Subject: Palletizing robot arm for our tote cells

Hello,

We build cells that stack and unstack plastic totes for food distributors. People do this by hand today and can't keep the pace. We need a palletizing robot arm on a pedestal, with a gripper for our totes. We expect to take 1,500 arms a year; pedestal and gripper go with only part of them.

A tote is 600 x 400 x 365 mm and weighs up to 30 kg full. It has a 25 mm high rim, and a ledge 15 mm above its bottom. On the pallet totes touch along their long sides, but their ends are free. Some arrive tipped over, so the tool must be able to point any way. We want a tote moved every 10 seconds, two shifts a day, and set down within 5 mm.

Other customers will hang heavier tools on the arm, so it is to be rated for 150 kg at the tool flange (ISO 9409-1-160-11-M12), with 3.20 m reach to the wrist centre. Pallets stand round it: it must turn through at least 300 degrees.

The pedestal's feet must stand within 1.2 m square, with the arm's foot at least 750 mm above the floor. Arms sold without our pedestal go onto plates with eight M24 threads on an 800 mm circle, at 37.5 and 52.5 degrees in each quarter. Arm, pedestal and gripper together may weigh 2.2 t, because many cells stand on a mezzanine.

The halls are dry but dusty, at 5 to 40 °C, with 400 V and 6 bar air. No oil may drip on the totes. If power or air fails, nothing may fall. Staff must be able to free a single jammed joint at the arm itself.

We aim at EUR 45,000 for arm, pedestal and gripper, without the control cabinet. How and where you make it is up to you.

Best regards

# The design

## What the totes and the reach ask

The rated case is 150 kg at the flange with the arm stretched out. The everyday case is the gripper with a full tote, about 75 kg. A tote every 10 s leaves roughly 2 s for a half turn, so axis 1 gets 100°/s and axes 2 and 3 get 90°/s.

## Which kind of arm

| Choice | Alternative | Why it loses |
|---|---|---|
| Six axes in series | Four axes with parallel rods | Cheaper, but the tool always hangs plumb and can't take a tipped tote |
| Arm on a pedestal | Gantry | Its posts stand outside the 1.2 m square |
| Spring balancer | Counterweight | 8.2 kNm on a 0.7 m tail takes 8,200 / (9.81 × 0.7) = 1,190 kg, which breaks the 2.2 t limit |
| Spur trains on axes 4 and 5 | Bought hollow reducers | Less play, but two more costly units; that 5 mm can do without them is to be tested |

Axis 2 stands 320 mm ahead of axis 1. The lower arm is 1,280 mm long; the forearm runs 1,592.5 mm, 200 mm above axis 3. With the lower arm at its full lean of 85°, reach is 320 + 1,280 × sin 85° + √(1,592.5² + 200²) = 3,200 mm.

## Holding up the leaning arm

The balancer rocks behind the shoulder and pulls on a pin 200 mm from axis 2. Upright, pin, pivot and axis lie in line, so it gives no torque. Leaning either way draws its rod out and squeezes three nested springs.

Together the springs have 86 N/mm. They pull with 24 kN upright and 24 + 0.086 × 212 = 42 kN at 85°. With a lever of 196 mm there, that is 8.2 kNm. The drive then holds an estimated 6.3 kNm at most, so the motor of axes 1 and 3 also serves axis 2. That is the balancer's main service to the price.

## Six drives from two motors

Motors give 30 Nm (axes 1 to 3) or 10 Nm (4 to 6). Efficiency is taken as 0.85 in reducers.

| Axis | Must hold or turn | Rated torque |
|---|---|---|
| 1 | Payload inertia 150 × 3.2² = 1,540 kg·m², plus the arm's | 30 × 160 × 0.85 ≈ 4 kNm, 10 at peak |
| 2 | 6.3 kNm (estimate) | 30 × 267 × 0.85 = 6.8 kNm |
| 3 | Payload 150 × 9.81 × 1.80 = 2.65 kNm, plus forearm and wrist | 30 × 236 × 0.85 = 6.0 kNm |
| 4, 5 | Loaded gripper, about 0.42 kNm | 1.32 kNm through 151:1 |
| 6 | Tote 138 mm off centre: 30 × 9.81 × 0.138 = 41 Nm | 0.65 kNm |

Axes 1, 2, 3 and 6 have bought cycloidal reducers, whose own bearings carry the links. Reducer 1 is hollow for the cables, so its motor stands beside it and drives through 20:56:80 gears.

The forearm turns in two tapered roller bearings 432 mm apart. The payload loads the rear one with 150 × 9.81 × 1.52 / 0.432 = 5.2 kN.

## Structure down to the floor

The links are hollow iron castings. Aluminium would save mass that the 2.2 t limit doesn't ask for, and needs thicker sections for the same stiffness. The lower arm is a box with 13 mm walls. At 480 mm above axis 2 it measures 276 × 166 mm; 25 kNm, the drive's peak plus the balancer, stresses it to about 37 MPa.

At the foot we take 30 kNm of overturning. The hardest-pulled M24 then sees 2 × 30 / (8 × 0.4) = 19 kN. The pedestal is welded from 127 mm box section, with four pads that are faced together after welding.

Polyurethane dampers stop axes 2 and 3 beyond their ranges. Axis 1 meets a soft steel pin, which bends in an overrun and is replaced.

## Cables and hoses past the joints

The cables rise through a 130 mm way in reducer 1. A free loop of 970 mm shares the twist: 170° / 0.97 m = 175° a metre, where the cable bears about 200. They climb inside the lower arm, leave along axis 3 and enter the forearm from behind. Motor 6's cables lie in loose turns round a spool on axis 5, which bends them but doesn't twist them.

Air and tool signals run in a hose outside the forearm. It slides through a guide ring, so that the bight at the elbow pays out what axis 4 winds up. A bought swivel takes these lines across axis 6.

## Gripping a tote by its ends

Neighbours touch the long sides, so a fixed hook goes under one end's rim and a sliding jaw takes the other end. The jaw's claw goes under the ledge; its pad rocks to lie flat on the sloping wall. Claw and screw heads measure 392 mm across, less than the tote's 400.

A 40 mm cylinder with a 16 mm rod pulls with π/4 × (40² − 16²) × 0.6 = 630 N at 6 bar, 570 N after friction. A check valve locks it shut if the air fails.

## Pieces, materials and processes

| Pieces | Material | Process | What it asks of the shape |
|---|---|---|---|
| Base, frame, arms, wrist, tilt and balancer housings | Ductile iron | Sand cast, milled or turned; joint faces of transfer case, frame and lower arm ground | Raised seats with stock, openings for cores |
| Gear, wrist and tilt covers, motor housings and caps | Aluminium A356 | Gravity die cast, machined | Draft, even walls |
| Gripper deck and jaw | Aluminium A356 | Sand cast, milled | Smaller lots, so no die |
| Gears, pinion shafts | 16MnCr5 | Turned, hobbed, case-hardened, ground | Run-out for the hob |
| Eye pin, idler pin, pivot shafts, trunnion, tool disc, piston rod | 42CrMo4 | Turned; wearing seats ground | Plain diameters |
| Balancer springs | Spring steel | Hot-coiled, ground, preset | Middle one left-handed |
| Pedestal | S235 | Sawn and cut, welded | Vent holes, room for fillets |
| Plates and brackets | Mild steel; belly plate and its strip aluminium | Laser cut, some bent | One thickness each |
| Adapter, head block, hook, slide, posts | Aluminium 6061 | Turned or milled | Square set-ups |

Motor active parts, brakes, resolvers, reducers, bearings, seals, rails, cylinder, swivel, camera and lamp are bought.

## Order of assembly, and service

1. Weld the pedestal, face its pads, anchor it and bolt the base on.
2. Fit reducer 1, then the frame with the transfer case, then reducer 2 and the lower arm.
3. Close the balancer under a press; a jack through its end plate holds the springs until the eye is pinned.
4. Build the arm housing with forearm and gears on the bench, join it to the arm, then add extender and wrist.
5. Fit motors 1 to 4 and the gripper, lay the harness, plug motors 5 and 6 and slide them home.
6. Close the covers, fill with oil and test for leaks.

A motor comes off whole, with its seal and brake, once the oil is drained and the link is propped. Gauge-pin holes through neighbouring links master axes 2 to 6. Six hold-to-run buttons on the frame each free one brake, with 24 V from the cabinet. There a 2 Ah battery backs the buttons' line and the watch that cuts it off if a button sticks. In a power cut it holds a large brake, at 0.8 A, open for over an hour. It doesn't feed the line that opens all brakes together, or they would stay open and the arm fall.

## Check against the brief

| Target | Verdict |
|---|---|
| 3.20 m reach | Met: 3,200 mm, with the lower arm at full lean |
| 150 kg | To be tested; axis 2 has only 6.8 − 6.3 = 0.5 kNm to spare, and its load must first be worked out again from the pieces' masses. If it is too high, springs or motor must grow |
| Tool points any way | Missed in part: three wrist axes turn it, but some corners are barred, a tote on its end or upside down can't be gripped, and the poses for one on its side must still be worked out (below) |
| 300° turn | Met: 340° |
| Tote in 10 s, two shifts | To be tested, with the springs' fatigue life |
| Within 5 mm | To be tested: play in axis 4 or 5 is 1.9 mrad × 855 mm = 1.6 mm at the tote's bottom, and a lifted end adds 1.8 mm, which makes 1.6 + 1.8 = 3.4 mm. The other axis plays across that, so √(3.4² + 1.6²) = 3.8 mm; the reducers' play and the links' bending must still be added |
| 30 kg tote, close neighbours | Width met at 392 mm within a layer; above it the camera overhangs one neighbour, so no tote beside may stand a layer higher, which the buyer must confirm, or the camera must move; grip to be tested |
| Feet, height | Met: 1,013 mm square within 1.2 m, and 841 mm high where 750 mm is asked |
| 2.2 t | Met: budget 1,625 kg; the pieces add up nearer 1,870 kg, to be weighed |
| Flange, foot pattern | Met: eleven M12 threads and a pin hole on 160 mm; eight holes for M24 on 800 mm, at 37.5 and 52.5° in each quarter |
| 400 V, 6 bar | Met: the motors run on 400 V three-phase from their drivers, and the jaw's 570 N are reckoned at 6 bar |
| Nothing falls | Brakes hold: 39 Nm × 267 = 10.4 kNm at axis 2, against an estimated load of 6.3 kNm; stopping and air loss to be tested |
| Freeing one joint | Met with the cabinet's battery, without which a person could stay pinned in a power cut; a loaded link sinks once freed, so it must be propped first |
| No drips; dust, 5 to 40 °C | To be tested |
| EUR 45,000 | Not costed, which must be done before release; served by the balancer, the shared motors, our own spur trains and iron castings |

Trade-offs, and what they leave open:

- The spur trains' play rules out fine positioning when the load reverses.
- Near the ends of axis 5, camera, lamp or deck can meet the wrist. The controller bars those corners. A free pose must be worked out for totes on either long side, if need be with the gripper turned half round. One that stands on an end or upside down leaves hook and jaw no room: the gripper must change, or the buyer agree to right such totes before they reach the arm, which is still to be asked.
- The hose bends tightest with axis 3 near −180° and would wear early there. This isn't solved: its length or way must change, or the buyer be asked whether a smaller range will do.
- At full speed and load the dampers bottom, and are replaced. Lugs and blocks then take the rest of the blow: that they hold must be worked out and tested before release.
- The jaw presses low on the tote and may lift the other end off the hook, by up to 3 mm until the rim meets a 4 mm strip, glued under the deck's belly plate. That shifts its bottom by 3 / 600 × 365 = 1.8 mm. Without the strip it would be 7 mm, and so 4.3 mm, which with the wrist's play is 5.9 mm and too much. But the hook must find the rim within those 3 mm, which is to be tested.

Open points, not yet in the model that follows:

- The arm can't be released before its stops are proven, axis 2's load is worked out again, the hose's wear near −180° is solved and the costs are reckoned.
- The gripper can't be released before the poses for tipped totes, and the buyer's answers on those that it can't grip and on neighbours a layer higher.

design.py (build123d, millimetres) builds the pieces and their assembly, and ends with product, the parts list, where each made piece names the folder of its shop programs. Its other words: bodies: what moves as one, the first standing still; joins: how the copies of a body hold; joints: a tree, each at 0 in the pose drawn; stops: copies that meet at the end of a range; loops: pins that close a linkage; couples: gears, screws, belts and cables; springs: their two ends; order: each copy with the way it comes from, and how far; show: about six seconds of the product at work; stands: false if it is held, hung or bolted down; mounted: what a wall, door or bench holds; yearly: how many are made in a year; spec: the ratings, loads, sizes and flows of such a product; drives: what moves each axis; tools: tool points with their payload; harnesses: wires and cables with their ends, holds and runs, cut to length; tolerances: datums, sizes and fits that matter, by piece. Part 1 of 6:

FILE: design.py
"""Six-axis palletizing robot, 150 kg at 3.20 m, on a welded pedestal, with a tote gripper."""
import contextlib
import math
from collections import defaultdict, namedtuple

from build123d import *


# ---------------------------------------------------------------- notation
# A way names the direction in which a face looks. A spot on it is (y, z), (x, z) or (x, y).
WAYS = {"+X": (1, 0, 0), "-X": (-1, 0, 0), "+Y": (0, 1, 0), "-Y": (0, -1, 0), "+Z": (0, 0, 1), "-Z": (0, 0, -1)}
Holes = namedtuple("Holes", "way level spots d depth kind", defaults=["drill"])  # drill, flat, ream, tap or fine
PITCH = {3: 0.5, 4: 0.7, 5: 0.8, 6: 1, 8: 1.25, 10: 1.5, 12: 1.75, 16: 2, 20: 2.5, 24: 3}
FINE_PITCH = 1.5
CLEAR = {3: 3.4, 4: 4.5, 5: 5.5, 6: 6.6, 8: 9, 10: 11, 12: 13.5, 16: 17.5, 20: 22, 24: 26}
MIDDLE = [(0, 0)]


def polar(r, angle, about=(0, 0)):
    return (about[0] + r * math.cos(math.radians(angle)), about[1] + r * math.sin(math.radians(angle)))


def ring(d, count, start=0, about=(0, 0)):
    return [polar(d / 2, start + 360 * k / count, about) for k in range(count)]


def grid(firsts, seconds):
    return [(a, b) for a in firsts for b in seconds]


def swung(spots, angle):
    return [polar(math.hypot(a, b), math.degrees(math.atan2(b, a)) + angle) for a, b in spots]


# ---------------------------------------------------------------- axes and pose
SHOULDER = (320, 780)
LOWER_ARM, ELBOW_RISE, FOREARM, FLANGE = 1280, 200, 1592.5, 200
POSE = {1: -2, 2: -30, 3: 32, 4: 0, 5: 88, 6: 0}
RANGE = {1: (-170, 170), 2: (-65, 85), 3: (-180, 70), 4: (-300, 300), 5: (-130, 130), 6: (-360, 360)}
SPEED = {1: 100, 2: 90, 3: 90, 4: 170, 5: 120, 6: 190}
PAYLOAD = 150
SHEET, PLATE = 3.04, 4.76
PLAY, EASY_PLAY = 0.04, 0.12  # of pilots, and of those that needn't centre closely
GRIP = 0.015  # on the journals that bearings are pressed onto
TIGHT = {20: 0.035, 28: 0.05, 50: 0.04}  # on the ground seats of hubs, by diameter
FLOAT = 0.5
SHIM = 0.46  # shims are picked by thickness until the tapered bearings have their preload
GASKET, GASKET_FITTED = 1.5, 1.2
# A gauge pin passes reamed holes of both links with axes 2 and 4 to 6 at zero and axis 3 at its angle; axis 1 is mastered on its stop
GAUGE, GAUGE_R, GAUGE_BOSS, GAUGE_ANGLE_3 = 8, {2: 251, 3: 200, 4: 132, 6: 80}, 12, -50

# ---------------------------------------------------------------- pedestal
STAND, BOX, BOX_WALL, BOX_R = 860, 127, 6.35, 12
LEG_AT, LEG, RAIL, LOW_RAIL = (STAND - BOX) / 2, 787, STAND - 2 * BOX, 198
LOW_RAIL_WALL = 3.18  # these only tie the anchored legs
FOOT, FOOT_T, ANCHOR_AT = 280, 19.05, 106
GUSSET_W, GUSSET_H, GUSSET_LAND, GUSSET_T = 66, 225, 12, 12.7
PAD, PAD_T, PAD_PLATE, PAD_OVER = 226, 35, 38.1, 8  # a pad overhangs its leg and both rails for 8 mm fillets, and is faced after welding
PAD_AT = STAND / 2 + PAD_OVER - PAD / 2
STAND_H = FOOT_T + LEG + PAD_T
FOOT_CIRCLE, FOOT_ANGLES = 800, (37.5, 52.5)  # the robot's hole pattern, eight M24
FOOT_DOWELS, FOOT_DOWEL_D, FOOT_DOWEL_L = ring(FOOT_CIRCLE, 2, 45), 20, 50
PAD_HOLES = [Holes("+Z", PAD_T, [polar(FOOT_CIRCLE / 2, a, (-PAD_AT, -PAD_AT)) for a in FOOT_ANGLES], 24, PAD_T, "tap"),
             Holes("+Z", PAD_T, [polar(FOOT_CIRCLE / 2, 45, (-PAD_AT, -PAD_AT))], FOOT_DOWEL_D, FOOT_DOWEL_L / 2, "ream")]

# ---------------------------------------------------------------- reducers, from the case's seat toward the output
Reducer = namedtuple("Reducer", "flange flange_t body spigot nose face carrier pilot screw case_spots out_screw out_spots dowel ratio")
GEARBOX = {
    1: Reducer(540, 30, 420, 15, 142, 146, 368, 260, 12, ring(490, 24, 7.5), 16, [polar(165, a) for a in (*range(51, 104, 13), *range(205, 336, 13))], (165, 0), 40),
    2: Reducer(420, 40, 353, 40, 70, 85, 300, 120, 12, ring(390, 24, 7.5), 16, ring(250, 18), (-90, 0), 267),
    3: Reducer(325, 45, 280, 30, 62, 73, 236, 100, 12, ring(303, 16, 11.25), 16, ring(180, 12, 15), (-68, 0), 236),
    6: Reducer(182, 22, 146, 14, 40, 44, 122, 50, 8, ring(165, 12, 15), 8, ring(78, 10, 18), (-52, 0), 126),
}
PILOT_L, DOWEL_D, DOWEL_L, DOWEL_ROOM = 6, 10, 20, 0.03  # a hardened hub is reamed that much over, and pushes onto its four dowels
SEALED_PILOT_L, PILOT_GROOVE, LEAD_IN, LEAD_ANGLE = 9, 3.5, 2.5, 20  # every O-ring enters its bore by a lead-in, ISO 3601-2
LEAD_WIDE = LEAD_IN * math.tan(math.radians(LEAD_ANGLE))
CABLE_WAY, CENTRE_TUBE, CENTRE_TUBE_IN = 130, 150, 11  # the tube in gearbox 1 reaches into the frame, and keeps the oil from the cables

# ---------------------------------------------------------------- motors, from the flange's face backward
Motor = namedtuple("Motor", "name side flange_t pilot circle screw flats length stator journal bearing bearing_w seal tie_circle tie tie_l shield cap brake brake_l rotor core rated peak amps brake_amps socket socket_spots")
LARGE = Motor("Main", 176, 16, 130, 200, 10, 176, 172, 152, 35, 72, 17, 52, 166, 5, 70, 14, 76, 110, 36, 108, 42, 30, 75, 14, 0.8, (72, 60), grid((-21, 21), (-24, 24)))
SMALL = Motor("Wrist", 120, 12, 80, 138, 8, 119, 142, 96, 30, 55, 13, 42, 110, 4, 60, 11, 64, 76, 26, 62, 36, 10, 25, 7, 0.5, (40, 48), grid((-12, 12), (-19, 19)))
MOTOR_PILOT_L, MOTOR_WALL, SHIELD_SPIGOT, CAP_SPIGOT, CAP_END, CAP_EDGE, MOTOR_CORNER = 8, 6, 6, 3, 6, 4, 8
# A stator is shrunk in, and two cross pins carry its torque once the warm housing has let go of it.
STATOR_SHRINK, STATOR_BACK, STATOR_PIN_D, STATOR_PIN_L, STATOR_PIN_IN = 0.09, 28, 6, 12, 3
SOCKET_HOLE, SOCKET_FLANGE, SOCKET_SPIGOT = 30, 3, 6
CAP_GASKET, CAP_GASKET_FITTED = 0.5, 0.4
BRAKE_SEAT, RESOLVER_SEAT, RESOLVER_D, RESOLVER_L, ROTOR_FLOAT = 20, 12, 37, 16, 0.2
STUB_D, STUB_L, STUB_KEY, STUB_ROOT = 28, 58, -38, -14
GROOVE_W, GROOVE_DEEP, CORD = 2.65, 1.6, 2
GROOVE_AT = -2 * GROOVE_W
DRAFT = math.tan(math.radians(1))

# ---------------------------------------------------------------- spur trains of axes 4 and 5, from the gear room's floor
# Each gear's teeth are thinned by its backlash. The meshes have 0.12, 0.14 and 0.16, which take up the hardening's 0.05 and 0.1 of centre error or runout.
Gear = namedtuple("Gear", "module teeth shift backlash start end bore", defaults=[0])
MOTOR_PINION, FIRST_WHEEL = Gear(1.5, 14, 0.3, 0.06, -57, -37), Gear(1.5, 83, -0.3, 0.06, 16, 34, 28)
FIRST_PINION, SECOND_WHEEL = Gear(2, 16, 0.4, 0.07, 34, 71), Gear(2, 86, -0.4, 0.07, 52, 70, 50)
SECOND_PINION, OUTPUT_GEAR = Gear(3, 15, 0.3, 0.08, 1, 52), Gear(3, 71, -0.3, 0.08, 2, 50)
STAGES = [(OUTPUT_GEAR, SECOND_PINION), (SECOND_WHEEL, FIRST_PINION), (FIRST_WHEEL, MOTOR_PINION)]
# The second pinion's teeth run on through its wheel. That is pressed onto their ground tips, and beyond these they are its spline: 57 MPa at 507 Nm.
SPLINE_START, SPLINE_TIP, SPLINE_BORE, SPLINE_ROOT = SECOND_WHEEL.start + 6, 47, 41, 47.6
GEAR_WALL, GEAR_ROOM, GEAR_LID, GEAR_LID_RIM, LID_DOWEL_D = 22, 72, 22, 10, 8
JOURNAL, JOURNAL_BEARING, JOURNAL_L, JOURNAL_SHOULDER = 25, 47, 15, 28
KEY_W, KEY_H, KEY_L, KEY_SUNK, KEYWAY = 8, 7, 14, 4, 3.3  # DIN 6885
HUB_D, HUB_END, HUB_BORE, HUB_COLLAR, HUB_SUNK, HUB_CIRCLE = 101.6, -28, 54, 112, 4, 80
HUB_BEARING, HUB_BEARING_W, HUB_SEAL = 134.9, 15.9, 123.8
HUB_SHOULDER = HUB_BEARING_W + SHIM - JOURNAL_L
HUB_SPOTS, HUB_DOWELS, TRUNNION_SPOTS = ring(HUB_CIRCLE, 8, 22.5), ring(HUB_CIRCLE, 4), ring(HUB_CIRCLE, 4, 45)
TRUNNION_TOP, HUB_SCREW_SEAT, GEAR_RECESS, BORE_SEAL_W = 8, 24, 170, 7
SPOOL_TOP, SPOOL_WALL, SPOOL_GAP, SPOOL_FLOOR, SPOOL_CABLE, SPOOL_TIE = 55, 5, 50, 22, 42, 40  # motor 6's cables leave the trunnion's spool by a gap, and are tied beside it


def train(start, angles):
    """The centres of output gear, second shaft, first shaft and motor."""
    spots = [start]
    for (wheel, pinion), angle in zip(STAGES, angles):
        spots.append(polar(wheel.module * (wheel.teeth + pinion.teeth) / 2, angle, spots[-1]))
    return spots


TRAIN = {4: train((0, ELBOW_RISE), (20, -45, 75)), 5: train((0, 0), (180, 180, 180))}

# ---------------------------------------------------------------- base
BASE_CORNERS = [(317, -200, 60), (317, 200, 60), (222, 300, 60), (-222, 300, 60), (-317, 200, 60), (-317, -200, 60), (-222, -300, 60), (222, -300, 60)]
BASE_RIM, BASE_BOSS, BASE_TOP, BASE_SOLE = 52, 66, 120, 4
TAIL_END, TAIL_W, TAIL_TOP, TAIL_FLOOR = -622, 360, 185, 18
FOOT_SPOTS = [polar(FOOT_CIRCLE / 2, a + q) for q in range(0, 360, 90) for a in FOOT_ANGLES]
STOP_PIN, STOP_FLOOR, STOP_SEAT, STOP_BOSS, STOP_D, STOP_L = (330, 0), 70, 132, 92, 50, 185  # in an overrun the soft pin bends at 70 to 100 kN, and is replaced
STOP_SCREW, SET_SCREW_L = (0, 100), 20
BASE_LID_SPOTS, SOCKET_PLATE_SPOTS = grid((-590, -460), (-166, 166)), grid((-160, 160), (35, 155))
BASE_SOCKETS = {"power": (0, 85), "signal": (95, 55), "network": (95, 105), "tool": (-95, 55), "air": (-95, 105)}
POWER_WINDOW, POWER_SCREWS = (86, 71), grid((-55, 55), (-32.5, 32.5))  # heavy-duty bulkhead housing, size 32B
BASE_CLAMP, EARTH_STUD, EARTH_SEAT, PLATE_EARTH, EARTH_WASHER = (-395, 0), (-490, 125), TAIL_FLOOR + 6, (75, 138), 0.7  # the studs' seats are left bare of paint
BASE_TOOLING = grid((-110, 110), (-335, 335))  # clamping holes
BASE_HOLES = [
    Holes("+Z", BASE_RIM, BASE_TOOLING, 9, BASE_RIM),
    Holes("+Z", BASE_TOP, GEARBOX[1].case_spots, 12, 28, "tap"),
    Holes("+Z", BASE_BOSS, FOOT_SPOTS, CLEAR[24], BASE_BOSS, "flat"),
    Holes("-Z", 0, FOOT_DOWELS, FOOT_DOWEL_D, BASE_BOSS, "ream"),
    Holes("+X", STOP_PIN[0] + STOP_BOSS / 2, [STOP_SCREW], 10, 23, "tap"),
    Holes("+Z", TAIL_TOP, BASE_LID_SPOTS, 6, 15, "tap"),
    Holes("-X", TAIL_END, SOCKET_PLATE_SPOTS, 6, 14, "tap"),
    Holes("-Z", BASE_SOLE, [BASE_CLAMP], 8, TAIL_FLOOR - BASE_SOLE, "tap"),
    Holes("-Z", BASE_SOLE, [EARTH_STUD], 6, EARTH_SEAT - BASE_SOLE, "tap"),
]

# ---------------------------------------------------------------- transfer case between gearbox 1 and the frame, with motor 1 on its x
TRANSFER_SEAT, FRAME_SEAT, TRANSFER_FLOOR, TRANSFER_ANGLE = BASE_TOP + GEARBOX[1].face, 320, 278, 138
DRIVE_PINION, IDLER, CENTRE_GEAR = [Gear(3, count, 0, 0.11, -86, -62, bore) for count, bore in ((20, STUB_D), (56, 89.98), (80, CENTRE_TUBE + 0.06))]  # from the motor's flange
IDLER_AT = IDLER.module * (CENTRE_GEAR.teeth + IDLER.teeth) / 2
PINION_AT = IDLER_AT + IDLER.module * (IDLER.teeth + DRIVE_PINION.teeth) / 2
TRANSFER_D, TRANSFER_LOBE, TRANSFER_WALL = 396, [(IDLER_AT - 40, 0, 120), (PINION_AT, 0, 66)], 16
IDLER_BOSS, IDLER_SEAT, IDLER_SEAT_L, IDLER_LIP = 287, 40, 17, 3
LOBE_SPOTS, LOBE_BOSS, LOBE_SCREW_SEAT = [(126, 132), *grid([198], (-114, 114)), *grid([284], (-83, 83)), *grid([366], (-45, 45))], 26, TRANSFER_SEAT + 9
TRANSFER_L = TRANSFER_D / 2 + PINION_AT + TRANSFER_LOBE[1][2] + 2
TRANSFER_PLUGS = [Holes("+X", TRANSFER_L - TRANSFER_D / 2, [(0, 300)], 16, TRANSFER_WALL + 3, "fine"), Holes("-Z", TRANSFER_SEAT, [(PINION_AT - 36, 0)], 16, TRANSFER_FLOOR - TRANSFER_SEAT, "fine")]  # fill, drain
TRANSFER_HOLES = [
    Holes("+Z", FRAME_SEAT, swung(GEARBOX[1].out_spots, -TRANSFER_ANGLE), CLEAR[16], FRAME_SEAT - TRANSFER_SEAT),
    *[Holes(way, level, swung([GEARBOX[1].dowel], -TRANSFER_ANGLE), DOWEL_D, DOWEL_L / 2, "ream") for way, level in (("+Z", FRAME_SEAT), ("-Z", TRANSFER_SEAT))],
    Holes("-Z", TRANSFER_SEAT, LOBE_SPOTS, 15, LOBE_SCREW_SEAT - TRANSFER_SEAT, "flat"),
    Holes("-Z", LOBE_SCREW_SEAT, LOBE_SPOTS, CLEAR[8], FRAME_SEAT - LOBE_SCREW_SEAT),
    *TRANSFER_PLUGS,
]

# ---------------------------------------------------------------- frame
FLOOR, FLOOR_T = 372, 34
FLOOR_SEAT = FLOOR + 3
MOTOR_1 = polar(PINION_AT, TRANSFER_ANGLE)
WALL_IN, WALL_OUT, BOX_OUT, BOX_SEAT, SKIN = -12, 55, 110, 114, 13
CHEEK_IN, CHEEK_OUT, CHEEK_R, CHEEK_BORE = -25, 60, 240, 340
SHOULDER_LID, SHOULDER_LID_T, MOTOR_2, SHOULDER_BLOCK = 450, 18, 90, 15
SHOULDER_LID_SPOTS = ring(420, 16)
SHOULDER_PLUGS = [polar(142, a) for a in (80, 270, 330)]  # drain, fill, level
PIVOT, BALANCER_Y, EAR_IN, EAR_OUT, EAR_R = (-349, 638), -194, 197, 237, 68
PIVOT_D, PIVOT_BEARING, PIVOT_BEARING_W, PIVOT_BEARING_AT, PIVOT_CAP, PIVOT_SEAL = 50, 90, 23, 207, 122, 75
# The floor is a bowl. Its wall rises at the front to the shoulder, and at the right as the cradle of the balancer's outer ear: height, rear, front, right, left, radius
BOWL_ROWS = [(FLOOR - FLOOR_T, -240, 236, -234, 52, 214), (FLOOR, -274, 300, -304, 52, 272), (420, -317, 358, -366, 51, 334), (490, -367, 420, -408, 47, 386), (572, -402, 474, -423, 38, 410), (PIVOT[1], -413, 505, -425, 30, 416)]
BOWL_ROOM = [(FLOOR, -450, 246, -246, 2, 212), (392, -450, 288, -280, 2, 244), (425, -450, 334, -320, 2, 286), (490, -450, 396, -362, 2, 338), (572, -450, 452, -386, 2, 368), (650, -450, 490, -395, 2, 380)]
BOWL_LIP, BOWL_CORNER, BOWL_EDGE, BOWL_LEFT_R, RIM_R = 384, -45, 14, 24, 6
BOWL_RIM = [(-20, BOWL_LIP, 250), (85, 420, 120), (188, 568, 50), (450, 576)]  # as seen square on the front right corner: across, height
CRADLE_RIM = [(-292, 650), (-196, 505, 500), (-40, BOWL_LIP, 280)]  # as seen from the right
SADDLE, SADDLE_TOP = (-262, -228), 446  # a rib under the barrel ties the outer ear to the wall
PIVOT_CAP_SPOTS = ring(107, 4, 45)
HATCH, HATCH_W, HATCH_H, HATCH_RIM = (-35, 600), 220, 290, 20
HATCH_SPOTS = grid((-100, 100), (-132, 0, 132))
CABLE_WINDOW = (-65, 420)
PARTITION, PARTITION_HOLE, PARTITION_BORE = 570, (-30, 24), 34  # shuts the boards' room off from the cables' way
FRAME_PADS, FRAME_PAD_SPOTS = grid((-180, -255), [690]), grid([0], (-45, 0, 45))
LIFTING_SPOTS, LIFTING_SEAT = grid((MOTOR_1[0] - 55, MOTOR_1[0] + 55), [FLOOR - FLOOR_T / 2]), 326
FLOOR_PAD, FLOOR_PAD_SEAT, BOX_PLUG = (MOTOR_1[0], FLOOR - FLOOR_T / 2), 344, (-180, 590)
STOP_BLOCK, STOP_BLOCK_SIZE, STOP_BLOCK_SPOTS, STOP_BLOCK_GRIP, STOP_TOOTH = (-315, 0), (63.5, 140, 101.6), grid((-16, 16), (-52, 52)), 48, 50.8
STOP_PAD, STOP_DOWELS, STOP_DOWEL_D, STOP_DOWEL_L = (72, 146), grid([0], (-22, 22)), 16, 40
FRAME_CLAMP, FLOOR_CLAMP = (10, 415), (190, -150)
FRAME_TOOLING = {"Z": [(-30, -230), (62, -224), (-290, -90)], "Y": [(-217, 765), (10, 825), (180, 470), (270, 500)]}  # clamping holes


def around(about, spots):
    return [(about[0] + a, about[1] + b) for a, b in spots]


FRAME_HOLES = [
    Holes("+Z", FLOOR, FRAME_TOOLING["Z"], 9, FLOOR_T),
    Holes("+Y", BOX_OUT, FRAME_TOOLING["Y"], 9, BOX_OUT - WALL_IN),
    Holes("-Z", FRAME_SEAT, GEARBOX[1].out_spots, CLEAR[16], FLOOR_SEAT - FRAME_SEAT),
    Holes("-Z", FRAME_SEAT, [GEARBOX[1].dowel], DOWEL_D, 12, "ream"),
    Holes("-Z", FRAME_SEAT, around(STOP_BLOCK, STOP_BLOCK_SPOTS), 12, 26, "tap"),
    Holes("-Z", FRAME_SEAT, around(STOP_BLOCK, STOP_DOWELS), STOP_DOWEL_D, STOP_DOWEL_L / 2, "ream"),
    Holes("+Z", FLOOR_SEAT, ring(LARGE.circle, 4, 45, MOTOR_1), 10, 27, "tap"),
    Holes("-Y", CHEEK_IN, around(SHOULDER, GEARBOX[2].case_spots), 12, 33, "tap"),
    Holes("+Y", CHEEK_OUT, around(SHOULDER, SHOULDER_LID_SPOTS), 10, 20, "tap"),
    Holes("+Y", BOX_SEAT, around(HATCH, HATCH_SPOTS), 6, 10, "tap"),
    Holes("+Y", BALANCER_Y + EAR_OUT, around(PIVOT, PIVOT_CAP_SPOTS), 6, 14, "tap"),
    Holes("-Y", BALANCER_Y - EAR_OUT, around(PIVOT, PIVOT_CAP_SPOTS), 6, 14, "tap"),
    Holes("+Z", FLOOR, [FLOOR_CLAMP], 8, 14, "tap"),
    Holes("+Y", BOX_OUT, [FRAME_CLAMP], 8, SKIN, "tap"),
    Holes("-Y", CHEEK_IN + 1, [polar(GAUGE_R[2], 90 - SHOULDER_BLOCK, SHOULDER)], GAUGE, 34, "ream"),
    Holes("-Z", FRAME_SEAT, swung(LOBE_SPOTS, TRANSFER_ANGLE), 8, 18, "tap"),
    Holes("+Y", FLOOR_PAD_SEAT, around(FLOOR_PAD, grid((-24, 0, 24), [0])), 6, 12, "tap"),
    Holes("+Y", BOX_SEAT + 4, [spot for pad in FRAME_PADS for spot in around(pad, FRAME_PAD_SPOTS)], 10, 11, "tap"),  # for an extra load
    Holes("+Y", LIFTING_SEAT, LIFTING_SPOTS, 16, 24, "tap"),  # for a fork lift's pockets
]

# ---------------------------------------------------------------- balancer, along its rod from the pivots
CRANK = 200
CRANK_ANGLE = math.degrees(math.atan2(PIVOT[1] - SHOULDER[1], PIVOT[0] - SHOULDER[0]))
EAR = polar(CRANK, CRANK_ANGLE)
REST = math.dist(PIVOT, SHOULDER) - CRANK
BARREL_R, BARREL_BORE, BARREL_REAR, BARREL_FLANGE, BARREL_FRONT, SPRING_SEAT = 168, 314, -133, 372, 376, 350
BOSS_OUT, BOSS_SUNK, BARREL_LUG = 195, 8, (-200, -85)
END_PLATE_T, END_SPOTS, END_CAP_SPOTS, GUIDE_SPOTS = 12.7, ring(346, 8, 22.5), ring(140, 4, 45), ring(126, 6)
GUIDE_D, GUIDE_FLANGE, GUIDE_T, GUIDE_L = 96, 150, 12, 150
ROD_D, ROD_GROUND, BUSH_D, BUSH_L, PISTON_AT, PISTON_T = 55, 54.93, 60, 50, -110, 20  # the rod is f7 once it is plated
EYE_R, EYE_W, EYE_NECK, EYE_BEARING, EYE_BEARING_W, EYE_SEAL, PIN_D, FORK = 55, 44, 80, 80, 23, 68, 40, 48
# The pin's shoulder clamps both spacers and the inner ring to a faced boss of the inner prong; its thick end floats in the outer prong
PIN_START, PIN_END, PIN_SCREW_SEAT, PIN_DRILL, PIN_HEAD, PIN_GAP, PIN_BOSS, PRONG_ROOM = -262, -148, -187, 39.5, 50, 2, 49, 3
SLOT_W, SLOT_ANGLE, PRONG_R = 66, 50, 44
Spring = namedtuple("Spring", "wire outer coils free")
# Together 86 N/mm: 24 kN with the arm upright and 42 kN at full lean, where the coils keep the gaps of EN 13906 for hot-coiled springs.
# They are hot-coiled, the middle one left-handed, and ground, peened and preset
SPRINGS = {"Outer spring": Spring(26, 295, 6.7, 785), "Middle spring": Spring(22, 236, 8, 720), "Inner spring": Spring(18, 184, 10, 690)}
SPRING_GRADE = "52CrMoV4, 1600 MPa"

# ---------------------------------------------------------------- lower arm: height, rear, front, right, left
ARM_ROWS = [(0, -140, 180, -276, -118), (160, -112, 198, -278, -116), (320, -84, 198, -280, -114), (480, -90, 186, -280, -114), (640, -102, 172, -281, -120),
            (800, -116, 157, -284, -137), (960, -130, 144, -290, -163), (1120, -138, 137, -297, -182), (1280, -132, 132, -302, -184)]
ARM_WALL, ARM_CORNER = 13, 42
ARM_SEAT, ARM_HUB_R, ARM_HUB_OUT, ARM_MOUTH, ARM_FLANGE = CHEEK_IN - GEARBOX[2].face, 190, -284, 166, 28
ELBOW_SEAT = -102
ARM_TOP_SEAT, ARM_TOP_R, ARM_TOP_OUT, ARM_TOP_MOUTH = ELBOW_SEAT - GEARBOX[3].face, 142, -310, 108
ELBOW = (0, LOWER_ARM)
ELBOW_LID, ELBOW_LID_SPOTS = 252, ring(234, 6)
# A block on the arm carries two dampers, which meet lugs of the next link just beyond the controller's range
# Rated torque presses them with 6 and 10 MPa; squeezed to half they take about 1.5 and 0.6 kJ.
Stop = namedtuple("Stop", "name r lean y width length across thick screw tail")
STOPS = {2: Stop("Shoulder damper", 248, SHOULDER_BLOCK, -70, 56, 65, 75, 60, 8, (66, 110)), 3: Stop("Elbow damper", 225, 180, -152, 60, 100, 30, 40, 6, (14, 84))}
OVERRUN, DAMPER_PLATE, DAMPER_SCREW_L, LUG_SHORT = 2, 5, 20, 2
LUGS = {n: [(90 - STOPS[n].lean + turn * (end + side * OVERRUN), turn * side) for end, side in zip(RANGE[n], (-1, 1))] for n, turn in ((2, -1), (3, 1))}
BLOCKS = {2: Rot(0, STOPS[2].lean, 0), 3: Pos(0, 0, LOWER_ARM) * Rot(0, STOPS[3].lean, 0)}
DAMPER_SPOTS = {n: grid([0], (14 - stop.length / 2, stop.length / 2 - 14)) for n, stop in STOPS.items()}
DAMPER_HOLES = {n: [Holes(way, side * stop.width / 2, around((stop.y, stop.r), DAMPER_SPOTS[n]), stop.screw, 18, "tap") for way, side in (("+X", 1), ("-X", -1))] for n, stop in STOPS.items()}
ARM_CLAMP, ARM_PLUG = (42, 80), (38, 600)
ELBOW_HOSE, HOSE_SPIGOT, HOSE_SPOTS = polar(76, 210), 44, ring(62, 2, 120)
ELBOW_LID_THREADS = Holes("+Z", SHEET, around(ELBOW_HOSE, HOSE_SPOTS), 5, SHEET, "tap")
ARM_BOSSES = [(-30, 370, -284), (60, 370, -284), (0, 600, -285), (20, 830, -289)]
ARM_INNER_BOSSES = [(-25, 510, -109), (115, 510, -109), (-38, 700, -120), (102, 700, -120)]
ARM_ENDS, ARM_SEAT_R = {2: ((0, 0), ARM_SEAT), 3: (ELBOW, ARM_TOP_SEAT)}, {2: 152, 3: 120}
SCREW_PAD_D, SCREW_PAD_H = 25, 2  # under each head of the gearboxes' screws
ARM_GAUGES = [Holes("+Y", STOPS[n].y + STOPS[n].across / 2, [polar(GAUGE_R[n], 90 - STOPS[n].lean, at)], GAUGE, 14, "ream") for n, (at, _) in ARM_ENDS.items()]
ARM_HOLES = [
    Holes("+Y", ARM_SEAT, GEARBOX[2].out_spots, CLEAR[16], ARM_FLANGE),
    Holes("+Y", ARM_SEAT, [GEARBOX[2].dowel], DOWEL_D, 12, "ream"),
    Holes("+Y", ARM_TOP_SEAT, around(ELBOW, GEARBOX[3].out_spots), CLEAR[16], ARM_FLANGE),
    Holes("+Y", ARM_TOP_SEAT, around(ELBOW, [GEARBOX[3].dowel]), DOWEL_D, 12, "ream"),
    Holes("-Y", PIN_END, [EAR], 16, 35, "tap"),
    Holes("-Y", ARM_TOP_OUT, around(ELBOW, ELBOW_LID_SPOTS), 6, 15, "tap"),
    Holes("+Y", ARM_SEAT, [ARM_CLAMP], 8, ARM_FLANGE - SCREW_PAD_H, "tap"),
    *[Holes("-Y", y, [(x, z)], 12, 20, "tap") for x, z, y in ARM_BOSSES],
    *[Holes("+Y", y, [(x, z)], 10, 22, "tap") for x, z, y in ARM_INNER_BOSSES],
]

# ---------------------------------------------------------------- arm housing, from axis 3
DRUM_R, MOTOR_3, GEAR_FLOOR_4, NOSE, NOSE_R = 170, 45, -170, 300, 122
NOSE_JOURNAL, NOSE_BEARING, NOSE_BEARING_W, NOSE_BEARING_AT, NOSE_SEAL = 140.05, 190, 32, 253, 160
CASE_4 = [(*TRAIN[4][0], 134), (*TRAIN[4][2], 86), (*TRAIN[4][3], 98), (*TRAIN[4][1], 111)]
CASE_4_SPOTS = [*[polar(124, a, TRAIN[4][0]) for a in (95, 150, 205, 265)], polar(76, -70, TRAIN[4][2]), polar(88, -15, TRAIN[4][3]), polar(88, 55, TRAIN[4][3]), polar(101, 85, TRAIN[4][1])]
CASE_4_DOWELS = [polar(124, 178, TRAIN[4][0]), polar(88, 20, TRAIN[4][3])]
CABLE_TUBE_SPOTS = ring(84, 4, 45)
GAUGE_LUG = [(GAUGE_R[4], 0, GAUGE_BOSS), (114, 0, 17)]
HOUSING_CLAMP, HOUSING_CLAMP_SEAT, REAR_CLAMP = (215, -15), 328, (105, 300)
HOUSING_PADS, HOUSING_PAD_TOP = (-70, 90), HOUSING_CLAMP_SEAT - 18
HOUSING_POCKET, LUG_ROOT = (172, 58), -94
HOUSING_TOOLING = ring(28, 3, 19, HOUSING_POCKET)  # clamping holes
HOUSING_PLUGS = [(0, -104), (-104, 0)]
# A bar on a lug of the nose carries the hose's guide ring beside the forearm, so that the ring doesn't turn with axis 4.
HOSE_LUG, HOSE_LUG_T, HOSE_BAR_SEAT, HOSE_BAR_T, HOSE_BAR_SPOTS, HOSE_RING = (204, 288, -156, -108), 26, ELBOW_RISE + 30, 12.7, grid((222, 270), [-141]), (615, -146)
HOSE_BAR = [(204, -122), (204, -160), (286, -188), (350, -188), (635, -162), (635, -130), (350, -150), (294, -150), (286, -122)]
HOSE_RING_L, HOSE_RING_STEM, HOSE_RING_ANGLE = 90, 56, -12  # it is long enough to aim the hose along the forearm
HOSE_RING_THREAD = Holes("-Z", 0, [HOSE_RING], 8, HOSE_BAR_T, "tap")

# ---------------------------------------------------------------- forearm, along axis 4 from above axis 3
TUBE_START = GEAR_FLOOR_4 - HUB_END - HUB_SUNK
TUBE_END, WRIST_REAR = 742.5, -480
EXTENDER = FOREARM + WRIST_REAR - TUBE_END
TUBE_R, TUBE_BORE, TUBE_FLANGE, TUBE_FLANGE_T, TUBE_PILOT = 88, 156, 228, 26, 168
TUBE_SPOTS = ring(204, 12, 15)
TUBE_PAD, TUBE_PAD_SPOTS, TUBE_RIB = (0, 595), grid((-15, 15), (-38, 38)), 6

# ---------------------------------------------------------------- wrist, from its centre
FORK_IN, FORK_R, THROAT = 94, 135, -229
GEAR_FLOOR_5 = -FORK_IN - GEAR_WALL
CASE_5, CHEEK_5 = [(0, 0, FORK_R), (-350, 0, 76)], [(0, 0, FORK_R), (-345, 0, 102)]
CASE_5_SPOTS = [*[polar(125, a) for a in range(-100, 101, 25)], *grid([-110], (-108, 108)), *grid([-200], (-93, 93)), *grid([-290], (-78, 78)), *[polar(66, a, (-350, 0)) for a in (120, 180, 240)]]
CASE_5_DOWELS, GAUGE_5 = [polar(125, 12.5), polar(66, 150, (-350, 0))], (80, 30)
WRIST_LID_SPOTS = [polar(122, 0), *grid([-130], (-110, 110)), *[polar(89, a, (-345, 0)) for a in (140, 220)]]
WRIST_HOSE, WRIST_HOSE_STEM, WRIST_HOSE_ANGLE = (-125, 40), 100, 95
CHEEK_RIM, CHEEK_RIM_WALL, CHEEK_CLAMP = 152, 13, (-105, -84)  # the rim stiffens the left cheek against its bearing's thrust
WRIST_LID_H, WRIST_LID_STEP, WRIST_LID_WALL, WRIST_SCREW_SEAT, LID_WALL, LID_SCREW_SEAT = 32, 19, 7.5, 10, 5, 40
WRIST_LID_RAMP, WRIST_LID_EDGE = (-240, -198), 14
LID_PLUGS = {4: [(60, 140), (220, 260)], 5: grid([-118], (-52, 52))}
TILT_HALF, TILT_REAR, TILT_ROOM, MOTOR_6, TILT_FRONT, TILT_LID = 92, -60, 70, 90, 130, 78
TILT_LID_SPOTS = grid((-81, 81), (-42, 42))
DISC_D, DISC_T, DISC_RECESS, DISC_DEEP, DISC_SPOTS = 200, 26, 100, 8, ring(160, 12)  # ISO 9409-1-160-11-M12
TOOL_PIN_D, TOOL_PIN_L = 12, 20
GROMMET_L = 10

# ---------------------------------------------------------------- gripper, from the flange's face
ADAPTER_D, ADAPTER_T, ADAPTER_NECK, ADAPTER_SHOULDER, ADAPTER_JOURNAL, ADAPTER_L, HEAD, HEAD_H = 188, 18, 136, -34, 90, 100, 150, 114
HEAD_SPOTS, HEAD_DOWELS, HEAD_SCREW_SEAT, HEAD_BORE, DECK_SPOTS, DECK_DOWELS = ring(60, 4, 45), ring(60, 2), 14, 22, grid((-54, 54), (-46, 46)), ring(112, 2)
# A swivel on the adapter's neck takes air, supply, field bus and Ethernet across axis 6, so that no hose winds round it
SWIVEL_D, SWIVEL_SLEEVE, SWIVEL_SPLIT, SWIVEL_PIN, SWIVEL_PIN_D, SWIVEL_OUTLET, SWIVEL_PAD = 140, 112, -70, -52, 10, -86, 74
SWIVEL_BOX, SWIVEL_BOX_TOP, SWIVEL_INLET, SWIVEL_LINES = (-34, 34, 104, 130), 8, -10, {"network": -22, "air": 0, "bus": 22}
# Its housing is kept from turning by a forked arm under two screws of gearbox 6, and carries the hose's last clamp on a bracket.
TORQUE_ANGLE, TORQUE_REACH, TORQUE_W, TORQUE_FORK, TORQUE_SPOTS = 300, 109, 64, 30, GEARBOX[6].case_spots[9:11]
TORQUE_SEAT = TILT_FRONT + GEARBOX[6].flange_t
BRACKET_REACH, BRACKET_W, BRACKET_H, BRACKET_SPOTS = 202, 40, 70, grid([117], (-10, 10))
BRACKET_THREAD = Holes("+X", BRACKET_REACH, [(0, 54)], 8, PLATE, "tap")
BEND_R = 6
DECK_TOP, DECK_T, DECK_WALL, DECK_PAD, DECK_PAD_W = -ADAPTER_L - HEAD_H, 10, 6, 2, 196
DECK_UNDER, DECK_W, DECK_H, DECK_START, DECK_END, DECK_NOSE_R, DECK_TAIL_R, DECK_EDGE = DECK_TOP - DECK_T, 232, 66, -190, 505, 50, 24, 12
DECK_PANEL, DECK_PANEL_H, DECK_WINDOWS, DECK_WINDOW, DECK_MOUTH = (-84, 222, -60, -18), 3, grid((-108, 246), [-38]), (32, 34, 8), 206
BELLY_END, BELLY_SPOTS = 272, grid((-108, 108), (-60, 40, 200))
RIM_STRIP = (200, 30, 4)  # under the belly plate; it lets the tote's rim lift only 3 mm off the hook
# The hook goes under the rim of a tote 600 x 400 x 365 of up to 30 kg. The jaw presses its other end, and its claw goes under the ledge above the
# stepped-in stacking base, 10 mm clear of what the tote stands on.
TOTE_L, TOTE_H, TOTE_RIM, TOTE_BASE = 600, 365, 25, 15
HOOK_H, HOOK_FACE, HOOK_LIP, HOOK_LIP_T, HOOK_EDGE, HOOK_SCREW_SEAT, HOOK_SPOTS = 43, -162, 22, 8, 10, 10, grid((-56, 0, 56), [-172])
GUIDE_X, GUIDE_START, GUIDE_RAIL, GUIDE_H, GUIDE_SCREWS = 72, 272, 220, 30, range(20, 220, 60)
SLIDE_Y, SLIDE_SIZE, SLIDE_RIB, JAW_STROKE = 368, (200, 174, 19), (40, 37), 125
CARRIAGE_AT, CARRIAGE_L, CARRIAGE_SPOTS = -49, 92, grid((-16, 16), (-25, 25))
# Two posts flare into the slide.
POST_X, POST_AT, POST_W, POST_T, POST_L, POST_FLARE, POST_FLARE_R, POST_EDGE = 85, 59, 56, 30, 191, (48, 104), 110, 6
POST_TOP_SPOTS, POST_FOOT_SPOTS = grid([0], (-44, 12)), grid([0], (-6, 16))
# The jaw is a ribbed casting. Its pad rocks between its cheeks, and so lies flat on the tote's sloping wall.
JAW_W, JAW_WALL, JAW_SHOULDER, JAW_HEEL, JAW_SEAT, JAW_WEB, JAW_SHELF, JAW_RIBS = 370, 8, 40, 12, 2, (-24, -16), -44, (-125, -42, 42, 125)
CLAW_TOP = DECK_T + GUIDE_H + SLIDE_SIZE[2] + POST_L - (DECK_H + HOOK_H - HOOK_LIP_T + TOTE_H - TOTE_RIM - TOTE_BASE)
JAW_H, JAW_FRONT, JAW_BROW, JAW_BACK, JAW_FOOT = -CLAW_TOP - 1, -52, -44, 44, 14
CLAW_H, CLAW_LIP, CLAW_END, CLAW_SPOTS = 95, 20, 8, grid([-4], (-104, -148))
JAW_PAD, PAD_FACE, PAD_PLATE_SIZE = (340, 104, 10), -59, (347, 107.95, 19.05)
ROCKER, ROCKER_D, ROCKER_L, ROCKER_BUSH, ROCKER_SWING = (-42, -110), 8, 12, 10, 6.4  # its axis runs through its centre of mass
JAW_GRIPS = HOOK_FACE + TOTE_L - (SLIDE_Y + POST_AT + PAD_FACE)  # the jaw is drawn shut, and grips that far open
SENSOR_SPOTS, SENSOR_D, SENSOR_L = grid((-148, 148), [-29]), 12, 36
FEELER_L, FEELER_STROKE, FEELER_SUNK, FEELER_THREAD = 215, 150, 46, 20  # the tote's lid pushes the plunger in by 139
CYLINDER_START, CYLINDER_L, CYLINDER_W, CYLINDER_SPOTS = 60, 209, 52, grid((-19, 19), (86, 255))
VALVE_AT, JUNCTION_AT, FEELER_AT, HOSE_HOLE = (-35, 360), (35, 360), (84, -92), (-78, 164)
CABLE_TIES = [(88, 20), (88, 110)]
# A check valve in the closing port keeps the jaw shut when the air fails, until pressure in the opening line lifts it; a switch sees the piston where the jaw grips.
CYLINDER_PORTS = {"Check valve": CYLINDER_START + CYLINDER_L - 14.5, "Port tee": CYLINDER_START + 14.5}
PORT_D, PORT_PITCH, PORT_L = 13.16, 1.337, 9  # G1/4
PORT_PILOT, PORT_INLET, PORT_MOUTH = 13, 31, 18
JAW_SWITCH_AT, JAW_SWITCH_W, JAW_SWITCH_H = (12, 172), 10, 26
LAMP_AT, LAMP_BACK, LAMP_D = (-60, -85), -214, 150  # it swings clear of the swivel's plugs
LAMP_ARM_W, LAMP_ARM_WEB, LAMP_ARM_FOOT, LAMP_ARM_TOP, LAMP_SPOTS = 30, -150, 58, 126, ring(76, 2, 90)
LAMP_ARM_SPOTS, CAMERA_SPOTS = grid([LAMP_AT[0]], (-198, -178)), grid((-60, 60), (-190, -124))

# ---------------------------------------------------------------- boards, on the hatch from its middle
BOARD_T = 1.6
Board = namedtuple("Board", "at width height spots standoff")
MEASURING = Board((0, 68), 160, 90, grid((-74, 0, 74), (-39, 39)), 18)
RELEASE = Board((52, -50), 60, 130, grid((-24, 24), (-59, 0, 59)), 10)
BUTTONS, BUTTON_WINDOW = [(14, -45 + 18 * k) for k in range(6)], (19, 13, 6)
GUARD_W, GUARD_L, GUARD_H, GUARD_SCREWS = 44, 160, 16, (-68, 68)
BATTERY_AT, BATTERY_LID, BATTERY_LID_SPOTS = (-30, -55), (84, 120), grid((-34, 34), (-52, 52))


# ================================================================ features
CUT = Mode.SUBTRACT


def point(way, level, spot=(0, 0)):
    a, b = spot
    return {"X": (level, a, b), "Y": (a, level, b), "Z": (a, b, level)}[way[-1]]


def seat(way, level, spot=(0, 0)):
    """The place on a face, with z out of it."""
    return Location(Plane(point(way, level, spot), x_dir=(0, 1, 0) if way[1] == "X" else (1, 0, 0), z_dir=WAYS[way]))


def sheet_at(axis, level):
    return {"X": Plane.YZ.offset(level), "Y": Plane.XZ.offset(-level), "Z": Plane.XY.offset(level)}[axis]


def belt(circles, grow=0):
    """The outline that runs anticlockwise round circles (x, y, r); a negative r is a hollow."""
    circles = [(x, y, r + grow) for x, y, r in circles]
    normals = []
    for (x0, y0, r0), (x1, y1, r1) in zip(circles, circles[1:] + circles[:1]):
        normals.append(math.degrees(math.atan2(y1 - y0, x1 - x0) - math.acos((r0 - r1) / math.hypot(x1 - x0, y1 - y0))))
    edges = []
    for k, (x, y, r) in enumerate(circles):
        before, after, following = normals[k - 1], normals[k], circles[(k + 1) % len(circles)]
        sweep = (after - before) % 360 if r > 0 else -((before - after) % 360)
        edges.append(Edge.make_three_point_arc(*[polar(r, before + sweep * t, (x, y)) for t in (0, 0.5, 1)]))
        edges.append(Edge.make_line(polar(r, after, (x, y)), polar(following[2], after, following[:2])))
    return Face(Wire(edges))


def oblong(a0, a1, b0, b1, r):
    return belt([(a1 - r, b0 + r, r), (a1 - r, b1 - r, r), (a0 + r, b1 - r, r), (a0 + r, b0 + r, r)])


def panel(width, height, r, about=(0, 0)):
    return oblong(about[0] - width / 2, about[0] + width / 2, about[1] - height / 2, about[1] + height / 2, r)


def octagon(flats, r=MOTOR_CORNER):
    return belt([(*spot, r) for spot in ring((flats - 2 * r) / math.cos(math.pi / 8), 8, 22.5)])


def disc(d, spot=(0, 0)):
    return Face(Wire.make_circle(d / 2, Plane((*spot, 0))))


def corners(points):
    """A closed outline as (start, middle or None, end). A point's third number rounds its corner, or chamfers it if negative."""
    marks = []
    for before, here, after in zip(points[-1:] + points[:-1], points, points[1:] + points[:1]):
        p, size = Vector(*here[:2]), here[2] if len(here) > 2 else 0
        u, v = (Vector(*before[:2]) - p).normalized(), (Vector(*after[:2]) - p).normalized()
        half = math.radians(u.get_angle(v)) / 2
        leg = size / math.tan(half) if size > 0 else -size
        marks.append((p + u * leg, p + (u + v).normalized() * (size / math.sin(half) - size) if size > 0 else None, p + v * leg))
    runs = [run for mark, following in zip(marks, marks[1:] + marks[:1]) for run in (mark, (mark[2], None, following[0]))]
    return [run for run in runs if (run[0] - run[2]).length > 1e-6]


def outline(points):
    return Face(Wire([Edge.make_line(a, b) if m is None else Edge.make_three_point_arc(a, m, b) for a, m, b in corners(points)]))


def prism(sketch, axis, start, end, edges=(0, 0), mode=Mode.ADD):
    """Extrudes a sketch between two levels, and rounds the rims at its start and end, or chamfers them if negative."""
    solid = Solid.extrude(sheet_at(axis, start) * sketch, point(axis, end - start))
    for level, r in zip((start, end), edges):
        if r:
            rim = solid.edges().filter_by_position(getattr(Axis, axis), level - 0.01, level + 0.01)
            solid = solid.fillet(r, rim) if r > 0 else solid.chamfer(-r, None, rim)
    add(solid, mode=mode)


def blend(axis, sections, ruled=True, edge=0, mode=Mode.ADD):
    """Lofts through (level, sketch), and rounds the last rim."""
    solid = Solid.make_loft([(sheet_at(axis, level) * sketch).outer_wire() for level, sketch in sections], ruled)
    if edge:
        solid = solid.fillet(edge, solid.edges().filter_by_position(getattr(Axis, axis), sections[-1][0] - 0.01, sections[-1][0] + 0.01))
    add(solid, mode=mode)


def rounds(axis, start, end, d, spots=MIDDLE, mode=Mode.ADD):
    """Round bosses or bores between two levels."""
    add([Solid.make_cylinder(d / 2, abs(end - start), Plane(seat("+" + axis, min(start, end), spot))) for spot in spots], mode=mode)


def turned(profile, at=Location(), mode=Mode.ADD):
    """Revolves a half section (r, z)."""
    plane = Plane(at)
    revolve(at * (Plane.XZ * outline(profile)), Axis(plane.origin, plane.z_dir), mode=mode)


def pitch_of(holes):
    return {"tap": PITCH.get(holes.d), "fine": FINE_PITCH}.get(holes.kind)


def pilot_of(holes):
    """Diameter and depth of the drilled hole that goes before a tap or reamer."""
    if holes.kind == "ream":
        return round(holes.d - (0.3 if holes.d <= 13 else 0.5), 1), holes.depth + 0.5
    pitch = pitch_of(holes)
    return round(holes.d - pitch + 0.01, 1), holes.depth + 3 * pitch


def drill(*groups, at=Location()):
    tools = []
    for holes in groups:
        steps = [(holes.d, holes.depth)] + ([] if holes.kind in ("drill", "flat") else [pilot_of(holes)])
        section = [(0, 0)]
        for d, depth in steps:
            section += [(d / 2, section[-1][1]), (d / 2, -depth)]
        tool = Solid.revolve(Plane.XZ * outline(section + [(0, section[-1][1])]), 360, Axis.Z)
        tools += [at * seat(holes.way, holes.level, spot) * tool for spot in holes.spots]
    add(tools, mode=CUT)


def ring_groove(bore, start):
    """For an O-ring that seals in that bore."""
    turned([(r, start + z) for r, z in ((bore / 2 - GROOVE_DEEP, 0), (bore / 2, 0), (bore / 2, GROOVE_W), (bore / 2 - GROOVE_DEEP, GROOVE_W))], mode=CUT)


def lead_in(bore, mouth):
    turned([(0, -LEAD_IN), (bore / 2, -LEAD_IN), (bore / 2 + LEAD_WIDE, 0), (0, 0)], mouth, CUT)


def tip_r(gear):
    return gear.module * (gear.teeth / 2 + 1 + gear.shift)


def teeth(gear, tip=0):
    """Involute outline, 20 degrees, with a tooth on +x."""
    alpha, pitch_r = math.radians(20), gear.module * gear.teeth / 2
    base_r, top_r, root_r = pitch_r * math.cos(alpha), tip_r(gear) + tip, tip_r(gear) - 2.25 * gear.module + tip
    involute = lambda a: math.tan(a) - a
    at_base = (gear.module * (math.pi / 2 + 2 * gear.shift * math.tan(alpha)) - gear.backlash) / (2 * pitch_r) + involute(alpha)
    half = lambda r: math.degrees(at_base - involute(math.acos(min(base_r / r, 1))))
    low = max(base_r, root_r)
    edges, step = [], 360 / gear.teeth
    for k in range(gear.teeth):
        at = lambda r, side: polar(r, k * step + side * half(r))
        for side in (-1, 1):
            edges.append(Edge.make_three_point_arc(at(low, side), at((low + top_r) / 2, side), at(top_r, side)))
            if root_r < low:
                edges.append(Edge.make_line(at(root_r, side), at(low, side)))
        edges.append(Edge.make_three_point_arc(at(top_r, -1), at(top_r, 0), at(top_r, 1)))
        edges.append(Edge.make_three_point_arc(at(root_r, 1), polar(root_r, (k + 0.5) * step), polar(root_r, (k + 1) * step - half(root_r))))
    return Face(Wire(edges))

def spline_hole(gear):
    """The outline that takes a gear's teeth as a spline."""
    return teeth(gear._replace(backlash=gear.backlash - PLAY), 0.1)


def cut_teeth(gear):
    prism(Face(disc(2 * tip_r(gear) + 1).outer_wire(), [teeth(gear).outer_wire()]), "Z", gear.start, gear.end, mode=CUT)


def lathe_piece(profile, *holes):
    with BuildPart() as piece:
        turned(profile)
        if holes:
            drill(*holes)
    return piece.part


def flat_piece(sketch, thickness, holes=(), windows=()):
    """Sheet on z = 0 with round holes (d, spots) and windows."""
    with BuildPart() as piece:
        prism(sketch, "Z", 0, thickness)
        for d, spots in holes:
            rounds("Z", 0, thickness, d, spots, CUT)
        for window in windows:
            prism(window, "Z", 0, thickness, mode=CUT)
    return piece.part


def channel(width, first, second):
    """Section of a bent channel: its back on b = 0 from a = 0 to width, its legs toward -b; a negative second leg makes a Z of it."""
    outer = BEND_R + PLATE
    if second > 0:
        leg = [(width - PLATE, -PLATE, BEND_R), (width - PLATE, -second), (width, -second), (width, 0, outer)]
    else:
        leg = [(width, -PLATE, outer), (width, -second - PLATE), (width - PLATE, -second - PLATE), (width - PLATE, 0, BEND_R)]
    return [(0, -first), (PLATE, -first), (PLATE, -PLATE, BEND_R), *leg, (0, 0, outer)]


# ================================================================ the links; stock is what the foundry leaves on machined faces
# The mouths of other milled bores are chamfered by hand for seals and bearings, and drawn sharp
def base_casting(stock=0):
    box = GEARBOX[1]
    with BuildPart() as base:
        prism(belt(BASE_CORNERS), "Z", BASE_SOLE, BASE_RIM, (0, 12))
        turned([(0, 30), (322, 30), (322, 62, 12), (280, 108, 10), (275, BASE_TOP - 2), (275, BASE_TOP + stock), (0, BASE_TOP + stock)])
        prism(outline([(TAIL_END, BASE_SOLE), (-255, BASE_SOLE), (-255, 102), (-340, 102, 40), (-435, TAIL_TOP, 20), (TAIL_END, TAIL_TOP)]), "Y", -TAIL_W / 2, TAIL_W / 2)
        for a, b in zip(FOOT_SPOTS[::2], FOOT_SPOTS[1::2]):  # four feet
            prism(belt([(*a, 26), (*b, 26)]), "Z", -stock, BASE_BOSS + stock, (0, -1.5 - stock))
        for angle in (25, 65, 115, 245, 295, 335):  # ribs beside the feet
            add(Rot(0, 0, angle) * Solid.extrude(sheet_at("Y", -9) * outline([(270, 40), (372, 40), (372, 60, 12), (284, 114, 10), (270, 114)]), (0, 18, 0)))
        prism(belt([(STOP_PIN[0] - 8, 0, STOP_BOSS / 2 + 9), (270, 85, 40), (270, -85, 40)]), "Z", BASE_SOLE, 84)
        prism(disc(STOP_BOSS, STOP_PIN), "Z", 40, STOP_SEAT, (0, -2))
        rounds("Z", STOP_FLOOR + stock, STOP_SEAT, STOP_D - 2 * stock, [STOP_PIN], CUT)
        rounds("Z", 0, STOP_SEAT, 30, [STOP_PIN], CUT)  # to drive a bent pin out
        turned([(0, 0), (312, 0), (306, 54, 14), (262, 84, 8), (200, 84), (200, BASE_TOP + 9), (0, BASE_TOP + 9)], mode=CUT)
        rounds("Z", BASE_TOP - box.spigot - 1 + stock, BASE_TOP + 9, box.body - 2 * stock, mode=CUT)
        prism(oblong(-120, 120, TAIL_FLOOR, 80, 20), "X", -450, -200, mode=CUT)  # cable tunnel
        prism(outline([(TAIL_END + 16, TAIL_FLOOR), (-355, TAIL_FLOOR), (-355, 92, 10), (-445, 172), (-450, 172), (-450, TAIL_TOP), (TAIL_END + 16, TAIL_TOP)]), "Y", -152, 152, mode=CUT)
        prism(oblong(-135, 135, 30, 150, 15), "X", TAIL_END, TAIL_END + 20, mode=CUT)
        prism(oblong(TAIL_END + 26, -440, TAIL_FLOOR + 2, 155, 12), "Y", 14 - TAIL_W / 2, TAIL_W / 2 - 14, mode=CUT)  # thins the side walls
        rounds("Z", TAIL_FLOOR, EARTH_SEAT + stock, 24, [EARTH_STUD])
    return base.part


def make_base():
    with BuildPart() as base:
        add(base_casting())
        drill(*BASE_HOLES)
    return base.part


def transfer_outline():
    return (disc(TRANSFER_D) + belt(TRANSFER_LOBE) + [disc(LOBE_BOSS, spot) for spot in LOBE_SPOTS]).face()


def transfer_casting(stock=0):
    plug = TRANSFER_PLUGS[0]
    with BuildPart() as case:
        prism(transfer_outline(), "Z", TRANSFER_SEAT - stock, FRAME_SEAT + stock)
        rounds("X", plug.level - 10, plug.level, 28, plug.spots)
        prism(belt([(IDLER_AT, 0, tip_r(IDLER) + 4), (PINION_AT, 0, TRANSFER_LOBE[1][2] - TRANSFER_WALL)]), "Z", TRANSFER_FLOOR, FRAME_SEAT + 9, (4, 0), CUT)
        rounds("Z", TRANSFER_FLOOR, IDLER_BOSS + stock, 60, [(IDLER_AT, 0)])
        rounds("Z", TRANSFER_SEAT - 9, FRAME_SEAT + 9, GEARBOX[1].pilot - 2 * stock, mode=CUT)
        if not stock:
            rounds("Z", IDLER_BOSS - IDLER_SEAT_L, IDLER_BOSS, IDLER_SEAT, [(IDLER_AT, 0)], CUT)
    return case.part


def make_transfer_case():
    with BuildPart() as case:
        add(transfer_casting())
        lead_in(GEARBOX[1].pilot, seat("-Z", TRANSFER_SEAT))
        drill(*TRANSFER_HOLES)
    return case.part


def lug(n, angle, side, root=0):
    """Outline of a stop lug on one side of the arm's block, which stands at that angle; root draws it in toward the axis."""
    stop = STOPS[n]
    face, inner, outer, (rake, length) = stop.width / 2 + stop.thick, stop.r - stop.length / 2, stop.r + stop.length / 2, stop.tail
    points = (inner - root, face), (outer, face), (outer - 4, face + 24), (inner - rake + 16, face + length + 8), (inner - rake - root, face + length)
    return Rot(0, 0, angle) * outline([(u, side * v, 4) for u, v in points][::side])


def frame_bowl():
    sections = lambda rows, left_r: [(z, outline([(x0, y1), (x0, y0, BOWL_EDGE), (x1, y0, r), (x1, y1, left_r)])) for z, x0, x1, y0, y1, r in rows]
    far, top = 700, CRADLE_RIM[0][1]
    with BuildPart() as bowl:
        blend("Z", sections(BOWL_ROWS, BOWL_LEFT_R), ruled=False)
        blend("Z", sections(BOWL_ROOM, RIM_R), ruled=False, mode=CUT)
        with BuildPart(mode=CUT):
            extrude(Rot(0, 0, BOWL_CORNER) * (Plane.YZ * outline([(-far, BOWL_LIP), *BOWL_RIM, (BOWL_RIM[-1][0], top), (-far, top)])), far, both=True)
            prism(outline([*CRADLE_RIM, (far, BOWL_LIP), (far, top)]), "Y", -far, far, mode=Mode.INTERSECT)
        prism(outline([(-far, WALL_IN / 2), (190, WALL_IN / 2), (190, far), (-far, far)]), "Z", FRAME_SEAT, top, mode=CUT)  # the frame's wall stands here
        rim = bowl.faces().filter_by(GeomType.BSPLINE, reverse=True).filter_by_position(Axis.Z, BOWL_LIP - 1, PIVOT[1] - 1).filter_by(lambda face: face.normal_at().Z > 0.1)
        fillet(rim.edges().filter_by(GeomType.LINE, reverse=True).filter_by_position(Axis.Y, -far, WALL_IN), RIM_R)
    return bowl.part
